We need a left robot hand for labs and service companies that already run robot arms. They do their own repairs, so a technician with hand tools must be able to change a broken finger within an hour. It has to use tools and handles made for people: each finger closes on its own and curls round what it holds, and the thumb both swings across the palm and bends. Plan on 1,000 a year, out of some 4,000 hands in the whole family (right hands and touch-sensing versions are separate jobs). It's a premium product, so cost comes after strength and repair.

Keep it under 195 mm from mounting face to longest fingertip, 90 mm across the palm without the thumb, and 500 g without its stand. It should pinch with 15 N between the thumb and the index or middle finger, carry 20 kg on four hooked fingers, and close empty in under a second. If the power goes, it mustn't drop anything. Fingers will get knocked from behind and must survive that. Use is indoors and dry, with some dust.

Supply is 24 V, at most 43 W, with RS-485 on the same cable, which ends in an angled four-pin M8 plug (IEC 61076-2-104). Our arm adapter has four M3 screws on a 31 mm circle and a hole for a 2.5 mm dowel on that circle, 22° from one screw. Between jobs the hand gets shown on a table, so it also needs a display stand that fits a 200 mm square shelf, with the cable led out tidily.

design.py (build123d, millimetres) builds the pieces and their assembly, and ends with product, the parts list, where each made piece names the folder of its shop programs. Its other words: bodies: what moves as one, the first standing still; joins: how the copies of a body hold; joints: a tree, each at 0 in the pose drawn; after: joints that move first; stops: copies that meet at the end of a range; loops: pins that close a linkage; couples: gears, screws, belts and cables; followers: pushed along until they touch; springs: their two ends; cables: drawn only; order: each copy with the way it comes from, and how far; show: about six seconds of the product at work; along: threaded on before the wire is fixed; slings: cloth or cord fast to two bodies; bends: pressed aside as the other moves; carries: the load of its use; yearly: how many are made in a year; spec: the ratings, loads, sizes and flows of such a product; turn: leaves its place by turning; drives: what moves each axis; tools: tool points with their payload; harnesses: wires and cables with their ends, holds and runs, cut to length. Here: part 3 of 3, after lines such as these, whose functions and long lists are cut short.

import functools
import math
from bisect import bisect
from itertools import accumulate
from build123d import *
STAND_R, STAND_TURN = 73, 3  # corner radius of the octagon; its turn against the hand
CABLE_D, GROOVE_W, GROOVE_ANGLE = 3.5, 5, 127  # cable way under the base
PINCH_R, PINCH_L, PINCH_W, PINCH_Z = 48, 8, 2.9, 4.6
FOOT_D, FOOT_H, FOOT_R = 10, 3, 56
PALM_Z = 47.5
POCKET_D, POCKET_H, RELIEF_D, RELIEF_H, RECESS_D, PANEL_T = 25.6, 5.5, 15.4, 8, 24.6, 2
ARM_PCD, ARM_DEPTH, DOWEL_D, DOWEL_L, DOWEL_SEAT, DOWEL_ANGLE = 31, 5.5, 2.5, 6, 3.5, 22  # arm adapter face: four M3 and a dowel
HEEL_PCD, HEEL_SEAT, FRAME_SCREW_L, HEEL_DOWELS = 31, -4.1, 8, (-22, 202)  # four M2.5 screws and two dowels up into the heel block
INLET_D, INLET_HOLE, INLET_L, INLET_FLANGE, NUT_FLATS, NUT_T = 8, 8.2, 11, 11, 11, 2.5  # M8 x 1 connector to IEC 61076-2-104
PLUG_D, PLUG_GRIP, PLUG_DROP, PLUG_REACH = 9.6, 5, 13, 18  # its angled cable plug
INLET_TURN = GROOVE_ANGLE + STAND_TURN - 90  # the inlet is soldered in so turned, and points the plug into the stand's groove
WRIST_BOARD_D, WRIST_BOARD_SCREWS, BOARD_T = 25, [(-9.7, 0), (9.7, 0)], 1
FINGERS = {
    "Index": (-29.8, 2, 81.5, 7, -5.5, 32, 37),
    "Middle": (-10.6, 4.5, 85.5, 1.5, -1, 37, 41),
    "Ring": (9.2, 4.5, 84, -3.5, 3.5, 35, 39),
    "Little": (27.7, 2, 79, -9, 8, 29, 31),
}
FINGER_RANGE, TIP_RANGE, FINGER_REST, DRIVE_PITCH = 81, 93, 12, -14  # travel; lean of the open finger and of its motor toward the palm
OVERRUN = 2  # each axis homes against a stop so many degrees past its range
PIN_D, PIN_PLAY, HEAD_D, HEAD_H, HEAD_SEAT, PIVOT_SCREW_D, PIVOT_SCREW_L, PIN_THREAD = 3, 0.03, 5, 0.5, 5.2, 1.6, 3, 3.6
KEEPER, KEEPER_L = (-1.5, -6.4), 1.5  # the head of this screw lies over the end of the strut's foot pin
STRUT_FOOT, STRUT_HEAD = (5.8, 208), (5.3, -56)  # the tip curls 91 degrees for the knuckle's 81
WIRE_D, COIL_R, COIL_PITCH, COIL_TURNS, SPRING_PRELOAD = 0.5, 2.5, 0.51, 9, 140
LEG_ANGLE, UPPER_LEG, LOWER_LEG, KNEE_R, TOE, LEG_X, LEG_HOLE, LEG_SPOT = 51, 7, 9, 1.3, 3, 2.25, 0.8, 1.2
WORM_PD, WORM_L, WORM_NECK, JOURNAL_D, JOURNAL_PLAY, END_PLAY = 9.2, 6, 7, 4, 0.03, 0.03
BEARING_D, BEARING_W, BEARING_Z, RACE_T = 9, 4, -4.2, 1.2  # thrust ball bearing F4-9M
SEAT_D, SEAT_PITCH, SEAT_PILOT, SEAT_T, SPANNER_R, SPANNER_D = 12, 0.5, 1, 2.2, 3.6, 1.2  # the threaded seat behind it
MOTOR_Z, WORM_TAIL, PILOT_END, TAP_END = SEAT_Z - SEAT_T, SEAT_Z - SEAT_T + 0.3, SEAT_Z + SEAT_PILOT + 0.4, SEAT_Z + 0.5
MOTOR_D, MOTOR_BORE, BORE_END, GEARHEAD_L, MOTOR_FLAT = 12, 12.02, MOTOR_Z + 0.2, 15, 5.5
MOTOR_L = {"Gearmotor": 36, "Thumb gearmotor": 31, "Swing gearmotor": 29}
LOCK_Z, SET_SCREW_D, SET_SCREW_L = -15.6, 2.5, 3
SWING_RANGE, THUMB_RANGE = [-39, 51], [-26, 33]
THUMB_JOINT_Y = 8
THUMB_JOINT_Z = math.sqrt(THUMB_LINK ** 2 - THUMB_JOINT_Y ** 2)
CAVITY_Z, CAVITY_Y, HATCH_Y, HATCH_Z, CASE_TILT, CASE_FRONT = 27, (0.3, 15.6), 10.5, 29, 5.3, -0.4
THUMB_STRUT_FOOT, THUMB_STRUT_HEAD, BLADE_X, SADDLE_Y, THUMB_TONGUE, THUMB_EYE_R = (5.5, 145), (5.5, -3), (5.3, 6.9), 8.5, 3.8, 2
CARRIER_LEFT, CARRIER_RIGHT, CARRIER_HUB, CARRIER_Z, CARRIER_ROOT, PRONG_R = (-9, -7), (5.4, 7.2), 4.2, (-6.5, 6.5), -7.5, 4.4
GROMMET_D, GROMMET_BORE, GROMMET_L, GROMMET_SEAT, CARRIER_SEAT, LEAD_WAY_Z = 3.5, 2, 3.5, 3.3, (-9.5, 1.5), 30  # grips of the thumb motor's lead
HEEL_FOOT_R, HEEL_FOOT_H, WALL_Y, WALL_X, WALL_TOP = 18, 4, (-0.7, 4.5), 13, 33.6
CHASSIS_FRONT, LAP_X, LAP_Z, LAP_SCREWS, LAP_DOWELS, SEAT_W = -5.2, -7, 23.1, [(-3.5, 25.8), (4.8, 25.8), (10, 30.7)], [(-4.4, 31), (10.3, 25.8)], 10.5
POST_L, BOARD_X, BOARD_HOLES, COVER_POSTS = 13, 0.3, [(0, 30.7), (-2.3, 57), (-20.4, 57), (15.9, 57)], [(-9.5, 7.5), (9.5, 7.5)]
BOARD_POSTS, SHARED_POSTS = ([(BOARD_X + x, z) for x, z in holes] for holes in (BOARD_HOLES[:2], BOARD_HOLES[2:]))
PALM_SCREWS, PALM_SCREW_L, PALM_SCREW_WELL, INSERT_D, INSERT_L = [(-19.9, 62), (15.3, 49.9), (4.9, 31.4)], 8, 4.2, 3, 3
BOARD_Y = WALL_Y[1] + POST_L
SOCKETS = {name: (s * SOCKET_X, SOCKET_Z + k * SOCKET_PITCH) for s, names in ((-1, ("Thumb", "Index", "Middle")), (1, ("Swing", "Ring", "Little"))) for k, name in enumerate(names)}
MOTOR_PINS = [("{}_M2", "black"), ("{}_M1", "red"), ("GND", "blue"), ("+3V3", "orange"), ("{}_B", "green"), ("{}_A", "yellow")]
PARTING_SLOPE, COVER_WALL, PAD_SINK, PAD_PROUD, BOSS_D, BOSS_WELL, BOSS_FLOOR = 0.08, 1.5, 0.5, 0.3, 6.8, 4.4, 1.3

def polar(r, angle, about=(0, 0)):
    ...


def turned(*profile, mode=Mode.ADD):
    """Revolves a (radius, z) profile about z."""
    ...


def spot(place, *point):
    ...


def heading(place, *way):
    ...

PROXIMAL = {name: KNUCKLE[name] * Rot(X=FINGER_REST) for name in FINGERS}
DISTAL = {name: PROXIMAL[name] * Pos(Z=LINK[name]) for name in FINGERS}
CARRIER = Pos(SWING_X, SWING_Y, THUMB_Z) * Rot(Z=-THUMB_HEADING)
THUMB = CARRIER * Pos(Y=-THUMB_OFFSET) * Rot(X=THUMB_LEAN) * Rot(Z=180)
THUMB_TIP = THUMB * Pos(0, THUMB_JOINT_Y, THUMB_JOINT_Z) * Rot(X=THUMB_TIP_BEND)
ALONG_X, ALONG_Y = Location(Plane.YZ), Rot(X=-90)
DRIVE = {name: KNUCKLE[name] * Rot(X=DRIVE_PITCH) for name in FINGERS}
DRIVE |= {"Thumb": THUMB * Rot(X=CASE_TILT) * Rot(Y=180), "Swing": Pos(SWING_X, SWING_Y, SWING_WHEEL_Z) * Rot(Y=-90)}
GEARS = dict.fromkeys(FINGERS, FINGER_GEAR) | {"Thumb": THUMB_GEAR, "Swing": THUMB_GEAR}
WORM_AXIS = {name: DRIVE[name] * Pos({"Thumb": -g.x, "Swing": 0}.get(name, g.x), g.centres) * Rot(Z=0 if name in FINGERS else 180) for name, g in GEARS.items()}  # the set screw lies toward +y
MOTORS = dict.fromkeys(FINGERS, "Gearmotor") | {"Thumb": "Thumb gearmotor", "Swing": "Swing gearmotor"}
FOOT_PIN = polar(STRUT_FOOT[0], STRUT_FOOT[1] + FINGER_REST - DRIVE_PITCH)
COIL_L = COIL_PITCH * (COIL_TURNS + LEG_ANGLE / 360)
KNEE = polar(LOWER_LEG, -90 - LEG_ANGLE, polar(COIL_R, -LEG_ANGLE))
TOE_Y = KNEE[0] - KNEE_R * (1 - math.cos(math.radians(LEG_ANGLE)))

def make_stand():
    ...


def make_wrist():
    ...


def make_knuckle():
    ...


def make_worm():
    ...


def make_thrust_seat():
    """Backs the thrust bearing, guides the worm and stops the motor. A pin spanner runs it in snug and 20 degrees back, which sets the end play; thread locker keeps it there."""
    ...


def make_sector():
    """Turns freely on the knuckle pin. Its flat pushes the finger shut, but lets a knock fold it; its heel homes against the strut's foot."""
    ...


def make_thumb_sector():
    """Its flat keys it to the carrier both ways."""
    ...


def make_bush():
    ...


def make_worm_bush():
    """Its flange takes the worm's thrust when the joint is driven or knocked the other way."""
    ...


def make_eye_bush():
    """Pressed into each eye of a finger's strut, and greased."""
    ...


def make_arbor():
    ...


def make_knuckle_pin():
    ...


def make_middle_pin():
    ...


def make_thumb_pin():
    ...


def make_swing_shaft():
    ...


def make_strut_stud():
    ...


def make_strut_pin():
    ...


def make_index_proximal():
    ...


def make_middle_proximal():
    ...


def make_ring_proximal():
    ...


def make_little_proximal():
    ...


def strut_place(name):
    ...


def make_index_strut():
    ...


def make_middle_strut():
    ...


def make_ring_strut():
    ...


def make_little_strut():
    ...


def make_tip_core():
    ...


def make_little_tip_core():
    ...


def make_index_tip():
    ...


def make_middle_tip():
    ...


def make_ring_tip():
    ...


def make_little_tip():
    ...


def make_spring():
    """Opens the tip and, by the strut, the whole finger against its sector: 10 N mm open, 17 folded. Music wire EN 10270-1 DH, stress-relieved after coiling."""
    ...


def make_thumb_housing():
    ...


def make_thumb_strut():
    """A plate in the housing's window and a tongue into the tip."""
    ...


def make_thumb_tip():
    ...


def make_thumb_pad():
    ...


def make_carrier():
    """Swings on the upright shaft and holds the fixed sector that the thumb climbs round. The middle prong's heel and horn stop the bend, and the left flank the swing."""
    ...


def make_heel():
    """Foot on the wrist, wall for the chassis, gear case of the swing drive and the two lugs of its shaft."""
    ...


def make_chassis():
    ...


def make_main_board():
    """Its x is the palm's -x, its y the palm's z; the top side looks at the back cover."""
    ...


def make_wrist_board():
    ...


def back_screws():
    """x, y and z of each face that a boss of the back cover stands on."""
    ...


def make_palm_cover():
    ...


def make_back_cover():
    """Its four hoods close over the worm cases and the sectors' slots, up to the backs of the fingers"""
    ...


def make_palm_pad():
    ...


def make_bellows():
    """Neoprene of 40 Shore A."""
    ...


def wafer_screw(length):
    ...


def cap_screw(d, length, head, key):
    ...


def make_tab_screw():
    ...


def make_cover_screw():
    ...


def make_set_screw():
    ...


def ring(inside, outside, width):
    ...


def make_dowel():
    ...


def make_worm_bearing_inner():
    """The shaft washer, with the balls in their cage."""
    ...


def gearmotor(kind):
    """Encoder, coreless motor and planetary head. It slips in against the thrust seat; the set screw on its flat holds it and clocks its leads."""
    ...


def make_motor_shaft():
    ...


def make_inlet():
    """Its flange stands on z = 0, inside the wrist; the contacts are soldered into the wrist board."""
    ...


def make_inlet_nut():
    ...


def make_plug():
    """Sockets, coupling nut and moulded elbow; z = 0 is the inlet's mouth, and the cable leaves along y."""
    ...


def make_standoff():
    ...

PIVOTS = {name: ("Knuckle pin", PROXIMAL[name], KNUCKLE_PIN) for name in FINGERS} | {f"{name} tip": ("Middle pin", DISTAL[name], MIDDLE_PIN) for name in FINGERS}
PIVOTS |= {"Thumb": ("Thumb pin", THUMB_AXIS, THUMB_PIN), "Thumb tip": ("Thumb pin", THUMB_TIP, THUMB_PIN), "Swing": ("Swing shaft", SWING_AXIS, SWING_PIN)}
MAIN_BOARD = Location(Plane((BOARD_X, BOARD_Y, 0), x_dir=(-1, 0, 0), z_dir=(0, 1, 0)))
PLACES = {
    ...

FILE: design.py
    "Grommet": [("Case", THUMB * Pos(-4.65, 2.05, HATCH_Z + GROMMET_L + 0.3) * Rot(X=180)), ("Carrier", CARRIER * Pos(CARRIER_RIGHT[1] + GROMMET_D / 2, CARRIER_SEAT[0], CARRIER_SEAT[1]) * ALONG_Y),
                ("Chassis", Pos(GROMMET_SEAT / 2 - WALL_X, CHASSIS_FRONT, LEAD_WAY_Z) * ALONG_Y)],
    "Standoff": [("Frame", Pos(x, WALL_Y[1], z) * ALONG_Y) for x, z in BOARD_POSTS + SHARED_POSTS + COVER_POSTS],
    "Cover screw": [("Back", Pos(x, y + BOSS_FLOOR, z) * ALONG_Y) for x, y, z in back_screws()],
    "Palm screw": [("Palm", Pos(x, WALL_Y[0], z) * ALONG_Y) for x, z in PALM_SCREWS],
    "Insert": [("Palm", Pos(x, CHASSIS_FRONT, z) * ALONG_Y) for x, z in PALM_SCREWS],
    "Board screw": [("Main", Pos(x, BOARD_Y + BOARD_T, z) * ALONG_Y) for x, z in BOARD_POSTS] + [("Wrist", Pos(x, y, BOARD_T - POCKET_H)) for x, y in WRIST_BOARD_SCREWS],
}
HAND = Pos(Z=PALM_Z)
PLUG = Pos(Z=-RELIEF_H - INLET_L) * Rot(Z=INLET_TURN)


def copies(piece, *owners):
    return [f"{piece}-{k + 1}" for k, (owner, _) in enumerate(PLACES[piece]) if owner in owners]


def copy(piece, owner):
    return copies(piece, owner)[0]


def placed(piece, shape):
    return [HAND * place * shape for _, place in PLACES[piece]]


if __name__ == "__main__":
    with BuildPart() as foot:
        turned((0, -FOOT_H), (FOOT_D / 2 - 0.8, -FOOT_H), (FOOT_D / 2, 0), (0, 0))
    assembly = Compound(children=[
        Rot(Z=STAND_TURN) * make_stand(),  # Stand-1
        *[Pos(*polar(FOOT_R, STAND_TURN + 90 * k), FOOT_H) * foot.part for k in range(4)],  # Foot
        HAND * make_wrist(),  # Wrist-1
        HAND * make_heel(),  # Heel block-1
        HAND * make_chassis(),  # Chassis-1
        HAND * make_palm_cover(),  # Palm cover-1
        HAND * make_back_cover(),  # Back cover-1
        HAND * make_palm_pad(),  # Palm pad-1
        HAND * CARRIER * make_bellows(),  # Bellows-1
        HAND * MAIN_BOARD * make_main_board(),  # Main board-1
        HAND * Pos(Z=-POCKET_H) * make_wrist_board(),  # Wrist board-1
        HAND * PROXIMAL["Index"] * make_index_proximal(),  # Index proximal-1
        HAND * PROXIMAL["Middle"] * make_middle_proximal(),  # Middle proximal-1
        HAND * PROXIMAL["Ring"] * make_ring_proximal(),  # Ring proximal-1
        HAND * PROXIMAL["Little"] * make_little_proximal(),  # Little proximal-1
        HAND * strut_place("Index") * make_index_strut(),  # Index strut-1
        HAND * strut_place("Middle") * make_middle_strut(),  # Middle strut-1
        HAND * strut_place("Ring") * make_ring_strut(),  # Ring strut-1
        HAND * strut_place("Little") * make_little_strut(),  # Little strut-1
        *placed("Tip core", make_tip_core()),  # Tip core
        HAND * DISTAL["Little"] * make_little_tip_core(),  # Little tip core-1
        HAND * DISTAL["Index"] * make_index_tip(),  # Index tip-1
        HAND * DISTAL["Middle"] * make_middle_tip(),  # Middle tip-1
        HAND * DISTAL["Ring"] * make_ring_tip(),  # Ring tip-1
        HAND * DISTAL["Little"] * make_little_tip(),  # Little tip-1
        HAND * CARRIER * make_carrier(),  # Thumb carrier-1
        HAND * THUMB * make_thumb_housing(),  # Thumb housing-1
        HAND * THUMB * make_thumb_strut(),  # Thumb strut-1
        HAND * THUMB_TIP * make_thumb_tip(),  # Thumb tip-1
        HAND * THUMB_TIP * make_thumb_pad(),  # Thumb pad-1
        *placed("Knuckle", make_knuckle()),  # Knuckle
        *placed("Spring", make_spring()),  # Spring
        *placed("Worm", make_worm()),  # Worm
        *placed("Worm wheel", make_sector()),  # Worm wheel
        *placed("Thumb worm wheel", make_thumb_sector()),  # Thumb worm wheel
        *placed("Eye bush", make_eye_bush()),  # Eye bush
        *placed("Bush", make_bush()),  # Bush
        *placed("Worm bush", make_worm_bush()),  # Worm bush
        *placed("Pivot bush", make_worm_bush()),  # Pivot bush
        *placed("Thrust seat", make_thrust_seat()),  # Thrust seat
        *placed("Arbor", make_arbor()),  # Arbor
        *placed("Knuckle pin", make_knuckle_pin()),  # Knuckle pin
        *placed("Middle pin", make_middle_pin()),  # Middle pin
        *placed("Thumb pin", make_thumb_pin()),  # Thumb pin
        *placed("Swing shaft", make_swing_shaft()),  # Swing shaft
        *placed("Gearmotor", gearmotor("Gearmotor")),  # Gearmotor
        *placed("Gearmotor shaft", make_motor_shaft()),  # Gearmotor shaft
        *placed("Thumb gearmotor", gearmotor("Thumb gearmotor")),  # Thumb gearmotor
        *placed("Thumb gearmotor shaft", make_motor_shaft()),  # Thumb gearmotor shaft
        *placed("Swing gearmotor", gearmotor("Swing gearmotor")),  # Swing gearmotor
        *placed("Swing gearmotor shaft", make_motor_shaft()),  # Swing gearmotor shaft
        *placed("Worm bearing inner", make_worm_bearing_inner()),  # Worm bearing inner
        *placed("Worm bearing outer", ring(JOURNAL_D + 0.2, BEARING_D, RACE_T)),  # Worm bearing outer
        *placed("Dowel", make_dowel()),  # Dowel
        HAND * Pos(Z=-RELIEF_H) * Rot(Z=INLET_TURN) * make_inlet(),  # Inlet-1
        HAND * Pos(Z=-RELIEF_H - PANEL_T) * make_inlet_nut(),  # Inlet nut-1
        HAND * PLUG * make_plug(),  # Plug-1
        *placed("Strut stud", make_strut_stud()),  # Strut stud
        *placed("Strut pin", make_strut_pin()),  # Strut pin
        *placed("Pivot screw", wafer_screw(PIVOT_SCREW_L)),  # Pivot screw
        *placed("Keeper screw", wafer_screw(KEEPER_L)),  # Keeper screw
        *placed("Set screw", make_set_screw()),  # Set screw
        *placed("Tab screw", make_tab_screw()),  # Tab screw
        *placed("Frame screw", cap_screw(2.5, FRAME_SCREW_L, 4.5, 2)),  # Frame screw
        *placed("Palm screw", cap_screw(2, PALM_SCREW_L, 3.8, 1.5)),  # Palm screw
        *placed("Insert", ring(2, INSERT_D, -INSERT_L)),  # Insert
        *placed("Grommet", ring(GROMMET_BORE, GROMMET_D, GROMMET_L)),  # Grommet
        *placed("Standoff", make_standoff()),  # Standoff
        *placed("Cover screw", make_cover_screw()),  # Cover screw
        *placed("Board screw", make_cover_screw()),  # Board screw
    ])


# ================================================================ The product
def at(place, *point):
    return [round(v, 4) for v in spot(HAND * place, *point)]


def way(place, *direction):
    return [round(v, 6) for v in heading(place, *direction)]


def put(names, place, direction, travel):
    return {"put": [names] if isinstance(names, str) else names, "from": way(place, *direction), "travel": travel}

def led(names, place, *moves):
    return {"put": [names] if isinstance(names, str) else names, "path": [way(place, *move) for move in moves]}


def from_both_sides(pair, place):
    return [put(name, place, (s, 0, 0), 8) for name, s in zip(pair, (-1, 1))]


def case(name):
    return {"Thumb": "Thumb housing-1", "Swing": "Heel block-1"}.get(name) or copy("Knuckle", name)


def motor(name):
    return [copy(MOTORS[name], name), copy(f"{MOTORS[name]} shaft", name)]


def wheel(name):
    return copy("Worm wheel" if name in FINGERS else "Thumb worm wheel", name)


def core(name):
    return {"Thumb": "Thumb tip-1", "Little": "Little tip core-1"}.get(name) or copy("Tip core", name)


def pivot(name):
    return copies(PIVOTS[name][0], name) + copies("Pivot screw", name)


def pin_steps(name):
    _, place, length = PIVOTS[name]
    return [put(pivot(name)[0], place, (1, 0, 0), length + 4), *from_both_sides(pivot(name)[1:], place)]


def worm_group(name):
    return {"group": f"{name} worm", "steps": [{"put": copies("Worm", name)}, put([copy("Worm bearing inner", name), copy("Worm bearing outer", name)], DRIVE[name], DOWN, 8)]}


def worm_steps(name, travel):
    return [put(copies("Worm bush", name), DRIVE[name], DOWN, travel), put(f"@{name} worm", DRIVE[name], DOWN, travel), put(copies("Thrust seat", name), DRIVE[name], DOWN, travel)]


def finger_groups(name):
    tip, frame = f"{name} tip", PROXIMAL[name]
    return [
        worm_group(name),
        {"group": f"{name} spring", "steps": [{"put": copies("Spring", name)}, put(copies("Arbor", name), frame, (1, 0, 0), 6)]},
        {"group": f"{name} strut", "steps": [{"put": [f"{name} strut-1"]}, put(copies("Eye bush", name), frame, (1, 0, 0), 8)]},
        {"group": tip, "steps": [
            {"put": [core(name)]}, put(f"{tip}-1", frame * Rot(X=12), UP, 30), *from_both_sides(copies("Bush", tip), frame), put(f"@{name} spring", frame, DOWN, 18),
            led(f"@{name} strut", frame, (0, 3, -10)), put(copies("Strut pin", name), frame, (1, 0, 0), 14)]},
        {"group": f"{name} links", "steps": [{"put": [f"{name} proximal-1"]}, led(f"@{tip}", frame, (0, 0, 5), (0, 2.8, 5), (0, 0, 40)), *pin_steps(tip)]},
        {"group": f"{name} finger", "steps": [
            {"put": [case(name)]}, *from_both_sides(copies("Pivot bush", name), frame), *worm_steps(name, 40), led(wheel(name), DRIVE[name], (0, -1.3, 0.5), (0, -1.3, 1.2), (0, 0, 16)),
            put(f"@{name} links", frame, UP, 16), put(copies("Strut pin", f"{name} foot"), frame, (1, 0, 0), 14), put(copies("Keeper screw", name), frame, (1, 0, 0), 8), *pin_steps(name),
            put(motor(name), DRIVE[name], DOWN, 25), put(copies("Set screw", name), DRIVE[name], BACKWARD, 8)]},
    ]


def hinge(name, on, moves, place, point=(0, 0, 0), axis=(1, 0, 0), travel=None):
    return {"name": name, "type": "hinge", "on": on, "moves": moves, "at": at(place, *point), "axis": way(place, *axis)} | ({"range": travel} if travel else {})


def made(folder, material, finish, **more):
    return {"folder": folder, "material": material, "finish": finish, **more}


def thread(male, d, pitch, z0, z1):
    return {"male": male, "d": d, "pitch": pitch, "from": [0, 0, z0], "to": [0, 0, z1]}


PALM, UP, DOWN, FORWARD, BACKWARD = Location(), (0, 0, 1), (0, 0, -1), (0, -1, 0), (0, 1, 0)
ALLOY, HARD_ALLOY, BRIGHT, DARK_RUBBER = "aluminium 6061-T6", "aluminium 7075-T6", "anodised aluminium", "#2b2d30 rubber"
PIN_STEEL, GEAR_BRONZE = "stainless steel 420", "bronze CuAl10"
# The gear motors are wound to order, with a hexagon shaft and a flat on the head
GEARHEAD = "steel planetary head for 0.2 N m, 0.45 N m briefly, with two Hall sensors"
GEARMOTORS = {"Gearmotor": (f"12 mm coreless gear motor 24 V 5.9 W, 28000 rpm, 8 mN m stall, 64:1 {GEARHEAD}", 20),
              "Thumb gearmotor": (f"12 mm coreless gear motor 24 V 4.3 W, 28000 rpm, 5.8 mN m stall, 76:1 {GEARHEAD}", 17),
              "Swing gearmotor": (f"12 mm coreless gear motor 24 V 4 W, 32000 rpm, 4.8 mN m stall, 76:1 {GEARHEAD}", 16)}
THRUST_BEARING = "thrust ball bearing F4-9M 4x9x4, C 940 N, C0 640 N"
AXES = {name: f"{name.lower()} knuckle" for name in FINGERS} | {"Thumb": "thumb bend", "Swing": "thumb swing"}
THUMB_STRUT_PIN = (0, *polar(*THUMB_STRUT_HEAD, (THUMB_JOINT_Y, THUMB_JOINT_Z)))


def fingers(*angles):
    return {AXES[name]: angle for name, angle in zip(FINGERS, angles)}


def motor_lead(name, *run, end=((0, 0, 0), DOWN), holds=None, after=None):
    """A motor's own six wires, from its encoder cap to its socket under the main board. They come in with the motor, and are only dressed and plugged at the step named"""
    tail = WORM_AXIS[name] * Pos(Z=MOTOR_Z - MOTOR_L[MOTORS[name]])
    return {
        "name": f"{name} motor lead", "after": after or WIRED, "holds": holds or {},
        "ends": {"motor": {"on": motor(name)[0], "by": "lead", "at": at(tail, *end[0]), "out": way(tail, *end[1])},
                 "plug": {"board": "Main board-1", "ref": f"J{list(SOCKETS).index(name) + 2}", "after": WIRED, "keyed": "a numbered label on each lead", "fitted_in_place": name == "Thumb"}},
        "runs": [["motor", *(at(PALM, *step) if isinstance(step, tuple) else step for step in run), "plug"]],
        "wires": [[net.format(name.upper()), f"motor.{pin}", f"plug.{pin}", f"AWG32 silicone {colour}", 0.3 if pin < 3 else 0.01] for pin, (net, colour) in enumerate(MOTOR_PINS, 1)]}


def under_stand(r, z):
    return [*(round(v, 1) for v in polar(r, GROOVE_ANGLE + STAND_TURN)), z]


BUS_WIRES = [("+24V", "red", 1.8), ("GND", "black", 1.8), ("RS485_A", "yellow", 0.05), ("RS485_B", "green", 0.05)]
INLET_WIRES = [("VIN", "brown", 1.8), ("RS485_A", "white", 0.05), ("GND", "blue", 1.8), ("RS485_B", "black", 0.05)]
THUMB_HOLDS = {name.lower(): {"by": copy("Grommet", name), "at": at(place, 0, 0, GROMMET_L / 2), "along": way(place, *UP)} for name, place in PLACES["Grommet"]}
WIRED = copies("Board screw", "Main")[-1]

product = {
    "name": "Dexterous left hand on display stand",
    "yearly": 1000,  # of some 4000 hands, left and right, with and without touch sensors
    "pieces": {
        "Stand": made("stand", "PETG", "#1b1b1d plastic"),
        "Wrist": made("wrist", ALLOY, BRIGHT),
        "Heel block": made("heel", ALLOY, BRIGHT),
        "Chassis": made("chassis", ALLOY, BRIGHT),
        "Palm cover": made("palm_cover", "PC-ABS", "#34363b plastic"),
        "Back cover": made("back_cover", "PC-ABS", "#34363b plastic"),
        "Palm pad": made("palm_pad", "rubber NBR", "#212427 rubber"),
        "Bellows": made("bellows", "rubber CR", "#242629 rubber"),
        "Main board": made("main_board", "FR4", "green"),
        "Wrist board": made("wrist_board", "FR4", "green"),
        **{f"{name} proximal": made(f"{name.lower()}_proximal", ALLOY, BRIGHT) for name in FINGERS},
        **{f"{name} strut": made(f"{name.lower()}_strut", HARD_ALLOY, "#17181a anodised") for name in FINGERS},
        **{f"{name} tip": made(f"{name.lower()}_tip", "silicone", DARK_RUBBER) for name in FINGERS},
        "Tip core": made("tip_core", ALLOY, BRIGHT),
        "Little tip core": made("little_tip_core", ALLOY, BRIGHT),
        "Thumb carrier": made("carrier", HARD_ALLOY, BRIGHT),
        "Thumb housing": made("thumb_housing", ALLOY, BRIGHT),
        "Thumb strut": made("thumb_strut", HARD_ALLOY, "#77746f anodised"),
        "Thumb tip": made("thumb_tip", ALLOY, BRIGHT),
        "Thumb pad": made("thumb_pad", "silicone", DARK_RUBBER),
        "Knuckle": made("knuckle", HARD_ALLOY, "#70747a anodised"),
        "Spring": made("spring", "spring steel", "blackened steel"),
        "Worm": made("worm", PIN_STEEL, "stainless steel"),
        "Worm wheel": made("sector", GEAR_BRONZE, "bronze"),
        "Thumb worm wheel": made("thumb_sector", GEAR_BRONZE, "bronze"),
        "Eye bush": made("eye_bush", "phosphor bronze", "bronze"),
        "Bush": made("bush", "phosphor bronze", "bronze"),
        "Worm bush": made("worm_bush", "phosphor bronze", "bronze"),
        "Pivot bush": made("worm_bush", "phosphor bronze", "bronze"),
        "Thrust seat": made("thrust_seat", "phosphor bronze", "bronze", threads=[thread(True, SEAT_D, SEAT_PITCH, 0, -SEAT_T)]),
        "Arbor": made("arbor", "acetal (POM)", "black plastic"),
        **{kind: made(kind.lower().replace(" ", "_"), PIN_STEEL, "stainless steel") for kind in ("Knuckle pin", "Middle pin", "Thumb pin", "Swing shaft", "Strut stud", "Strut pin")},
        **{kind: {"bought": name, "material": "steel", "finish": "stainless steel", "grams": grams} for kind, (name, grams) in GEARMOTORS.items()},
        **{f"{kind} shaft": {"bought": name, "material": "steel", "finish": "stainless steel", "grams": 0.4} for kind, (name, _) in GEARMOTORS.items()},
        "Worm bearing inner": {"bought": THRUST_BEARING, "material": "steel", "finish": "steel", "grams": 0.7},
        "Worm bearing outer": {"bought": THRUST_BEARING, "material": "steel", "finish": "steel", "grams": 0.45},
        "Dowel": {"bought": f"ISO2338 {DOWEL_D}x{DOWEL_L}"},
        "Inlet": {"bought": "M8 4-pin male panel connector, rear mounted, with solder pins, 30 V 4 A", "material": "brass", "finish": "nickel", "grams": 3, "threads": [thread(True, INLET_D, 1, 0, -INLET_L)]},
        "Inlet nut": {"bought": "panel nut M8x1, 11 across flats", "material": "brass", "finish": "nickel", "grams": 1.1, "threads": [thread(False, INLET_D, 1, 0, -NUT_T)]},
        "Plug": {"bought": "M8 4-pin female angled plug, moulded on its cable, 30 V 4 A", "material": "PA6", "finish": "grey plastic", "grams": 5, "threads": [thread(False, INLET_D, 1, PLUG_GRIP, 0)]},
        **{kind: {"bought": f"wafer head hex socket screw M1.6x{length}, head 5 x 0.5, with locking patch", "material": "stainless steel", "finish": "stainless steel", "grams": grams,
                  "threads": [thread(True, PIVOT_SCREW_D, 0.35, 0, -length)]} for kind, length, grams in (("Pivot screw", PIVOT_SCREW_L, 0.11), ("Keeper screw", KEEPER_L, 0.09))},
        "Set screw": {"bought": f"ISO4026 M{SET_SCREW_D}x{SET_SCREW_L}"},
        "Tab screw": {"bought": "ISO10642 M2x6"},
        "Frame screw": {"bought": f"ISO4762 M2.5x{FRAME_SCREW_L}"},
        "Palm screw": {"bought": f"ISO4762 M2x{PALM_SCREW_L}"},
        "Insert": {"bought": f"INSERT M2x{INSERT_L}"},
        "Cover screw": {"bought": "ISO7045 M2x5"},
        "Board screw": {"bought": "ISO7045 M2x5"},
        "Standoff": {"bought": f"hexagon spacer M2 x {POST_L}, male and female", "material": "aluminium", "finish": "aluminium", "grams": 0.5, "threads": [thread(True, 2, 0.4, 0, -4), thread(False, 2, 0.4, POST_L, POST_L - 5)]},
        "Grommet": {"bought": f"slit neoprene cable sleeve {GROMMET_D} x {GROMMET_BORE} x {GROMMET_L}", "material": "rubber CR", "finish": "black rubber", "grams": 0.04},
        "Foot": {"bought": f"FOOT {FOOT_D}x{FOOT_H}"},
    },
    "bodies": {
        "palm": ["Stand-1"],
        **{f"{name.lower()} sector": [wheel(name)] for name in FINGERS},
        **{f"{name.lower()} proximal": [f"{name} proximal-1", copy("Spring", name), copy("Arbor", name), *pivot(name), *pivot(f"{name} tip")] for name in FINGERS},
        **{f"{name.lower()} distal": [core(name), f"{name} tip-1", copy("Strut pin", name), *copies("Bush", f"{name} tip")] for name in FINGERS},
        "thumb carrier": ["Thumb carrier-1", copy("Grommet", "Carrier"), wheel("Thumb"), wheel("Swing"), copy("Strut stud", "Thumb"), *pivot("Thumb"), *pivot("Swing")],
        "thumb proximal": ["Thumb housing-1", copy("Grommet", "Case"), motor("Thumb")[0], copy("Worm bearing outer", "Thumb"), copy("Thrust seat", "Thumb"), copy("Set screw", "Thumb"), *copies("Pivot bush", "Thumb"), copy("Worm bush", "Thumb"), *pivot("Thumb tip")],
        "thumb distal": ["Thumb tip-1", "Thumb pad-1", copy("Strut pin", "Thumb"), *copies("Bush", "Thumb tip")],
        **{f"{name.lower()} strut": [f"{name} strut-1", *copies("Eye bush", name)] for name in [*FINGERS, "Thumb"]},
        **{f"{name.lower()} worm": [copy("Worm", name), copy("Worm bearing inner", name), motor(name)[1]] for name in DRIVE},
    },
    "joins": [
        ["Wrist-1", "Stand-1", "rests"],
        *[[f"Foot-{k + 1}", "Stand-1", "glue"] for k in range(4)],
        ["Palm pad-1", "Palm cover-1", "glue"],
        ["Bellows-1", "Palm cover-1", "glue"],
        *[[name, "Palm cover-1", "press"] for name in copies("Insert", "Palm")],  # knurled, and melted in
        *[[copy("Thrust seat", name), case(name), "glue"] for name in DRIVE],  # thread locker, cured after the end play is set
        ["Thumb pad-1", "Thumb tip-1", "overmould"],
        *[[f"{name} tip-1", core(name), "overmould"] for name in FINGERS],
        *[[bush, case(name), "press"] for name in DRIVE for bush in copies("Pivot bush", name) + copies("Worm bush", name)],
        *[[bush, core(name), "press"] for name in [*FINGERS, "Thumb"] for bush in copies("Bush", f"{name} tip")],
        *[[name, "Heel block-1", "press"] for name in copies("Dowel", "Heel")],
        *[[name, "Wrist-1", "press"] for name in copies("Dowel", "Wrist", "Arm")],
        ["Inlet-1", "Wrist board-1", "solder"],
        *[[bush, f"{name} strut-1", "press"] for name in FINGERS for bush in copies("Eye bush", name)],
        *[[copy("Strut pin", f"{name} foot"), case(name), "press"] for name in FINGERS],
        *[[copy("Strut pin", name), core(name), "press"] for name in [*FINGERS, "Thumb"]],
        [copy("Strut stud", "Thumb"), "Thumb carrier-1", "press"],
        *[[f"Grommet-{k}", seat, "glue"] for k, seat in enumerate(("Thumb housing-1", "Thumb carrier-1", "Chassis-1"), 1)],
    ],
    "joints": [
        *[joint for name, low in zip(FINGERS, map(str.lower, FINGERS)) for joint in (
            hinge(AXES[name], "palm", f"{low} sector", PROXIMAL[name], travel=[-OVERRUN, FINGER_RANGE]),
            hinge(f"{low} fold", f"{low} sector", f"{low} proximal", PROXIMAL[name], travel=[0, FINGER_RANGE + OVERRUN]),
            hinge(f"{low} tip", f"{low} proximal", f"{low} distal", DISTAL[name], travel=[-OVERRUN - 0.5, TIP_RANGE]),
            hinge(f"{low} strut", "palm", f"{low} strut", DRIVE[name], (0, *FOOT_PIN)))],
        hinge("thumb swing", "palm", "thumb carrier", CARRIER, axis=UP, travel=SWING_RANGE),
        hinge("thumb bend", "thumb carrier", "thumb proximal", THUMB, travel=THUMB_RANGE),
        hinge("thumb tip", "thumb proximal", "thumb distal", THUMB_TIP, travel=THUMB_RANGE),
        hinge("thumb strut", "thumb carrier", "thumb strut", THUMB, (sum(BLADE_X) / 2, *polar(*THUMB_STRUT_FOOT))),
        *[hinge(f"{name.lower()} worm", "thumb proximal" if name == "Thumb" else "palm", f"{name.lower()} worm", place, axis=UP) for name, place in WORM_AXIS.items()],
    ],
    "stops": [
        *[{"joint": AXES[name], "at": -OVERRUN, "between": [wheel(name), f"{name} strut-1"]} for name in FINGERS],
        *[{"joint": f"{name.lower()} fold", "at": 0, "between": [f"{name} proximal-1", wheel(name)]} for name in FINGERS],
        *[{"joint": f"{name.lower()} tip", "at": TIP_RANGE, "between": [core(name), f"{name} proximal-1"]} for name in FINGERS],
        *[{"joint": "thumb bend", "at": end + s * OVERRUN, "between": ["Thumb housing-1", "Thumb carrier-1"]} for end, s in zip(THUMB_RANGE, (-1, 1))],
        {"joint": "thumb swing", "at": SWING_RANGE[0] - OVERRUN, "between": ["Thumb carrier-1", "Heel block-1"]},
    ],
    "loops": [
        *[{"between": [f"{name.lower()} strut", f"{name.lower()} distal"], "at": at(DISTAL[name], 0, *polar(*STRUT_HEAD)), "axis": way(DISTAL[name], 1, 0, 0)} for name in FINGERS],
        {"between": ["thumb strut", "thumb distal"], "at": at(THUMB, *THUMB_STRUT_PIN), "axis": way(THUMB, 1, 0, 0)},
    ],
    "couples": [{"follows": f"{name.lower()} worm", "drive": AXES[name], "ratio": -GEARS[name].teeth, "between": [copy("Worm", name), wheel(name)]} for name in DRIVE],
    "followers": [{"joint": f"{name.lower()} fold", "between": [f"{name} proximal-1", wheel(name)], "toward": -1} for name in FINGERS],
    "springs": [{"copy": copy("Spring", name), "from": [f"{name.lower()} proximal", at(DISTAL[name], -COIL_L / 2, TOE_Y, KNEE[1] - TOE)],
                 "to": [f"{name.lower()} distal", at(DISTAL[name], COIL_L / 2, COIL_R, UPPER_LEG)]} for name in FINGERS],
    "slings": [["Bellows-1", "palm", "thumb proximal"]],  # its folds pay out the thumb's travel; at the very end of the swing its lower wall stretches 8%
    "bends": [["Bellows-1", "Thumb housing-1"], ["Bellows-1", "Thumb carrier-1"], ["Bellows-1", "Thumb strut-1"]],
    # Finger: 6 mN m at the current limit (three quarters of stall) x 64 x 0.7 x 20 x 0.38 = 2 N m, which is 18 N on the open middle finger's 110 mm lever and 250 N on the wheel:
    #   155 MPa at the root of one tooth, and 450 to 640 MPa on the flanks of two or one. The strut then takes 255 N at most: 25 MPa in its bushes, 60 MPa where its pins bear.
    # The thumb's bend has 4.2 and its swing 3.6 mN m, x 76 x 0.7 x 17 x 0.38. Rated is what the motors' fuses hold without end; speeds are without load.
    # The worms (lead 5 degrees) lock themselves down to a friction of 0.07, with their plain journals: a grip is held with the motors off, and there are no brakes.
    "drives": [
        *[{"joint": AXES[name], "by": motor(name), "rated": 0.68, "peak": 2, "speed": 130} for name in FINGERS],
        {"joint": "thumb bend", "by": motor("Thumb"), "rated": 0.55, "peak": 1.4, "speed": 130},
        {"joint": "thumb swing", "by": motor("Swing"), "rated": 0.48, "peak": 1.2, "speed": 148},
    ],
    # Rails: 24 V, 1.8 A at most, from the host by the supply cable and the M8 inlet, through the wrist board's 2 A fuse, polarity diode and 32.5 V surge clamp, and by the pigtail
    #   to the main board; 3.3 V, 0.1 A, from the main board's step-down converter, for controller, transceiver and Hall sensors.
    # Motors: each has an H-bridge (U4 to U9) limited to 0.73 A at the fingers and 0.51 A at the thumb, a resettable fuse against a long stall (F1 to F6) and two Hall inputs,
    #   all in its own six-wire lead (J2 to J7); the controller keeps their sum under 1.8 A, and cuts a motor once it has stalled.
    # There is no brake, fan or stop button: the host's emergency stop cuts the 24 V, and the worms keep the grip.
    "harnesses": [
        motor_lead("Index", 23, (-24, 8, 27)),
        motor_lead("Middle", 26, (-12, 7, 31), (-17, 9, 31), (-19.5, 13.5, 34)),
        motor_lead("Ring", 31, (8, 7, 30.5), (16, 7.2, 29.5), (20.5, 12, 26.3)),
        motor_lead("Little", 28, (21, 7, 25.5), (20.5, 14, 29), (20, 15.5, 35)),
        motor_lead("Swing", 18, (21, 10, 16), end=((0, -MOTOR_D / 2, 2), FORWARD)),
        motor_lead("Thumb", 11.5, "case", 40, at(THUMB, -6.8, -1, 16), at(CARRIER, 9.2, -15, 3.5), "carrier", 35, "chassis", 33, (-13, 6, 27), (-20, 10, 18.5),
                   end=((-3.2, 5.1, 1.1), (-0.3, 0.45, 0.85)), holds=THUMB_HOLDS, after=pivot("Thumb")[-1]),
        {"name": "Pigtail", "after": "Wrist board-1",
         "ends": {"wrist": {"board": "Wrist board-1", "ref": "J2", "out": UP}, "main": {"board": "Main board-1", "ref": "J1", "after": WIRED, "keyed": "it reaches no other socket"}},
         "runs": [["wrist", 21, "main"]],
         "wires": [[net, f"wrist.{pin}", f"main.{pin}", f"AWG26 silicone {colour}", amps] for pin, (net, colour, amps) in enumerate(BUS_WIRES, 1)]},
        {"name": "Supply cable", "after": "Plug-1",
         "ends": {"hand": {"on": "Inlet-1", "drawn": "Plug-1", "by": "M8 4", "at": at(PLUG, 0, PLUG_REACH, -PLUG_DROP), "out": DOWN, "exit": way(PLUG, 0, 1, 0)},
                  "host": {"by": "open", "at": [-86, 110, CABLE_D / 2], "out": [0.53, -0.85, 0]}},
         "holds": {"pinch": {"by": "Stand-1", "at": under_stand(PINCH_R, PINCH_Z), "along": under_stand(10, 0), "after": "@hand"}},
         "runs": [["hand", 33, "pinch", 98, under_stand(62, CABLE_D / 2), under_stand(78, CABLE_D / 2), "host"]],
         "cables": [{"kind": "2x2x0.2 twisted-pair cable, grey", "d": CABLE_D, "from": "hand", "to": "host",
                     "cores": [[net, str(pin), str(pin), colour, amps] for pin, (net, colour, amps) in enumerate(INLET_WIRES, 1)]}]},
    ],
    "tools": [{"on": "Index tip-1", "at": at(DISTAL["Index"], 0, -10, 29), "payload_kg": 1.5}, {"on": "Middle tip-1", "at": at(DISTAL["Middle"], 0, -11, 33), "payload_kg": 1.5},
              {"on": "Thumb pad-1", "at": at(THUMB_TIP, 0, -6, 17), "payload_kg": 1.5}],
    "carries": [{"on": [f"{name} proximal-1" for name in FINGERS], "newtons": 196}],  # 20 kg on the four fingers; their moment on the hooked knuckles stands under spec
    # The tips' rubber and the thumb's pad are moulded in place, on silane primer and through the cores' cross holes, not pushed on
    # Worms and all bushes, those in the struts' eyes too, are greased as they go in; set screws, tab screws and frame screws get thread locker.
    "order": [
        *[group for name in FINGERS for group in finger_groups(name)],
        worm_group("Thumb"),
        {"group": "Thumb tip", "steps": [
            {"put": ["Thumb tip-1"]}, put("Thumb pad-1", THUMB_TIP, FORWARD, 14), *from_both_sides(copies("Bush", "Thumb tip"), THUMB),
            put("Thumb strut-1", THUMB, DOWN, 12), put(copy("Strut pin", "Thumb"), THUMB, (1, 0, 0), 16)]},
        {"group": "thumb", "steps": [
            {"put": ["Thumb housing-1"]}, *from_both_sides(copies("Pivot bush", "Thumb"), DRIVE["Thumb"]), *worm_steps("Thumb", 65), put(motor("Thumb"), DRIVE["Thumb"], DOWN, 55),
            put(copies("Set screw", "Thumb"), DRIVE["Thumb"], FORWARD, 10), put(wheel("Thumb"), THUMB, FORWARD, 14),
            led("@Thumb tip", THUMB, (0, 0, 15)) | {"turn": {"at": at(THUMB, 0, -120, 60), "axis": way(THUMB, 1, 0, 0), "angle": 22}}, *pin_steps("Thumb tip")]},
        worm_group("Swing"),
        {"group": "inlet", "steps": [{"put": ["Wrist board-1"]}, put("Inlet-1", PALM, DOWN, 8)]},
        {"group": "wrist", "steps": [
            {"put": ["Wrist-1"]}, put(copies("Dowel", "Wrist"), PALM, UP, 8), put(copies("Dowel", "Arm"), PALM, DOWN, 8),
            put("@inlet", PALM, UP, 24), put(copies("Board screw", "Wrist"), PALM, UP, 15), put("Inlet nut-1", PALM, DOWN, 12)]},
        {"group": "palm cover", "steps": [{"put": ["Palm cover-1"]}, put(copies("Insert", "Palm"), PALM, BACKWARD, 16), put("Palm pad-1", PALM, FORWARD, 25)]},
        {"group": "hand", "steps": [
            {"put": ["Heel block-1"]}, *worm_steps("Swing", 45), put(motor("Swing"), DRIVE["Swing"], DOWN, 35), put(copies("Set screw", "Swing"), PALM, FORWARD, 10),
            *(led(name, PALM, (0, 0, z), (0, -12, 0)) for name, z in zip(copies("Pivot bush", "Swing"), (3, -3))), put(copies("Dowel", "Heel"), PALM, FORWARD, 20),
            put(wheel("Swing"), PALM, FORWARD, 16), put("Thumb carrier-1", CARRIER, FORWARD, 16), *pin_steps("Swing"),
            led("Chassis-1", PALM, (0, -3, 0), (0, 0, 30)), put(copies("Frame screw", "Chassis"), PALM, FORWARD, 20),
            *[step for name in FINGERS for step in (put(f"@{name} finger", DRIVE[name], BACKWARD, 30), put(copies("Tab screw", name), DRIVE[name], FORWARD, 12))],
            # for service the palm cover comes off over the straightened thumb, with the bellows on it
            led("@palm cover", CARRIER, (0, -40, 0)) | {"turn": {"at": at(PALM, 0, 20, -60), "axis": [1, 0, 0], "angle": 6}}, put(copies("Palm screw", "Palm"), PALM, BACKWARD, 30),
            put("@thumb", CARRIER, FORWARD, 20), put(copies("Strut stud", "Thumb"), THUMB, (1, 0, 0), 8), *pin_steps("Thumb"),
            put(copy("Grommet", "Case"), THUMB, DOWN, 7), put(copy("Grommet", "Carrier"), CARRIER, (1, 0, 0), 5), put(copy("Grommet", "Chassis"), PALM, BACKWARD, 12),
            put("@wrist", PALM, DOWN, 20), put(copies("Frame screw", "Wrist"), PALM, DOWN, 22),
            put(copies("Standoff", "Frame"), PALM, BACKWARD, 22), put("Main board-1", PALM, BACKWARD, 15), put(copies("Board screw", "Main"), PALM, BACKWARD, 12),
            put("Back cover-1", PALM, BACKWARD, 25), put(copies("Cover screw", "Back"), PALM, BACKWARD, 14), put("Bellows-1", THUMB, UP, 70), put("Plug-1", PALM, DOWN, 10)]},
        {"put": ["Stand-1"]}, put([f"Foot-{k + 1}" for k in range(4)], PALM, DOWN, 6), put("@hand", PALM, UP, 36),
    ],
    "show": [
        {"move": {"thumb swing": -38, "thumb bend": -24}, "seconds": 0.8},
        {"move": fingers(62, 68, 78, 81), "seconds": 0.9},
        {"move": fingers(0, 0, 78, 81), "seconds": 0.7},
        {"move": fingers(0, 0, 0, 0) | {"thumb swing": 34}, "seconds": 0.8},
        {"move": fingers(38.8, 14, 8, 4) | {"thumb bend": 8}, "seconds": 0.9},
        {"move": fingers(0, 0, 0, 0) | {"thumb swing": 51, "thumb bend": -16}, "seconds": 0.7},
        {"move": fingers(6, 42.9, 14, 6) | {"thumb bend": 4}, "seconds": 0.8},
        {"move": fingers(0, 0, 0, 0) | {"thumb swing": 0, "thumb bend": 0}, "seconds": 0.8},
    ],
    "spec": {"grams": 383 + 125, "volts": 24, "watts": 43, "loads": [{"joint": AXES[name], "newton_metres": 1.5} for name in FINGERS]},
}
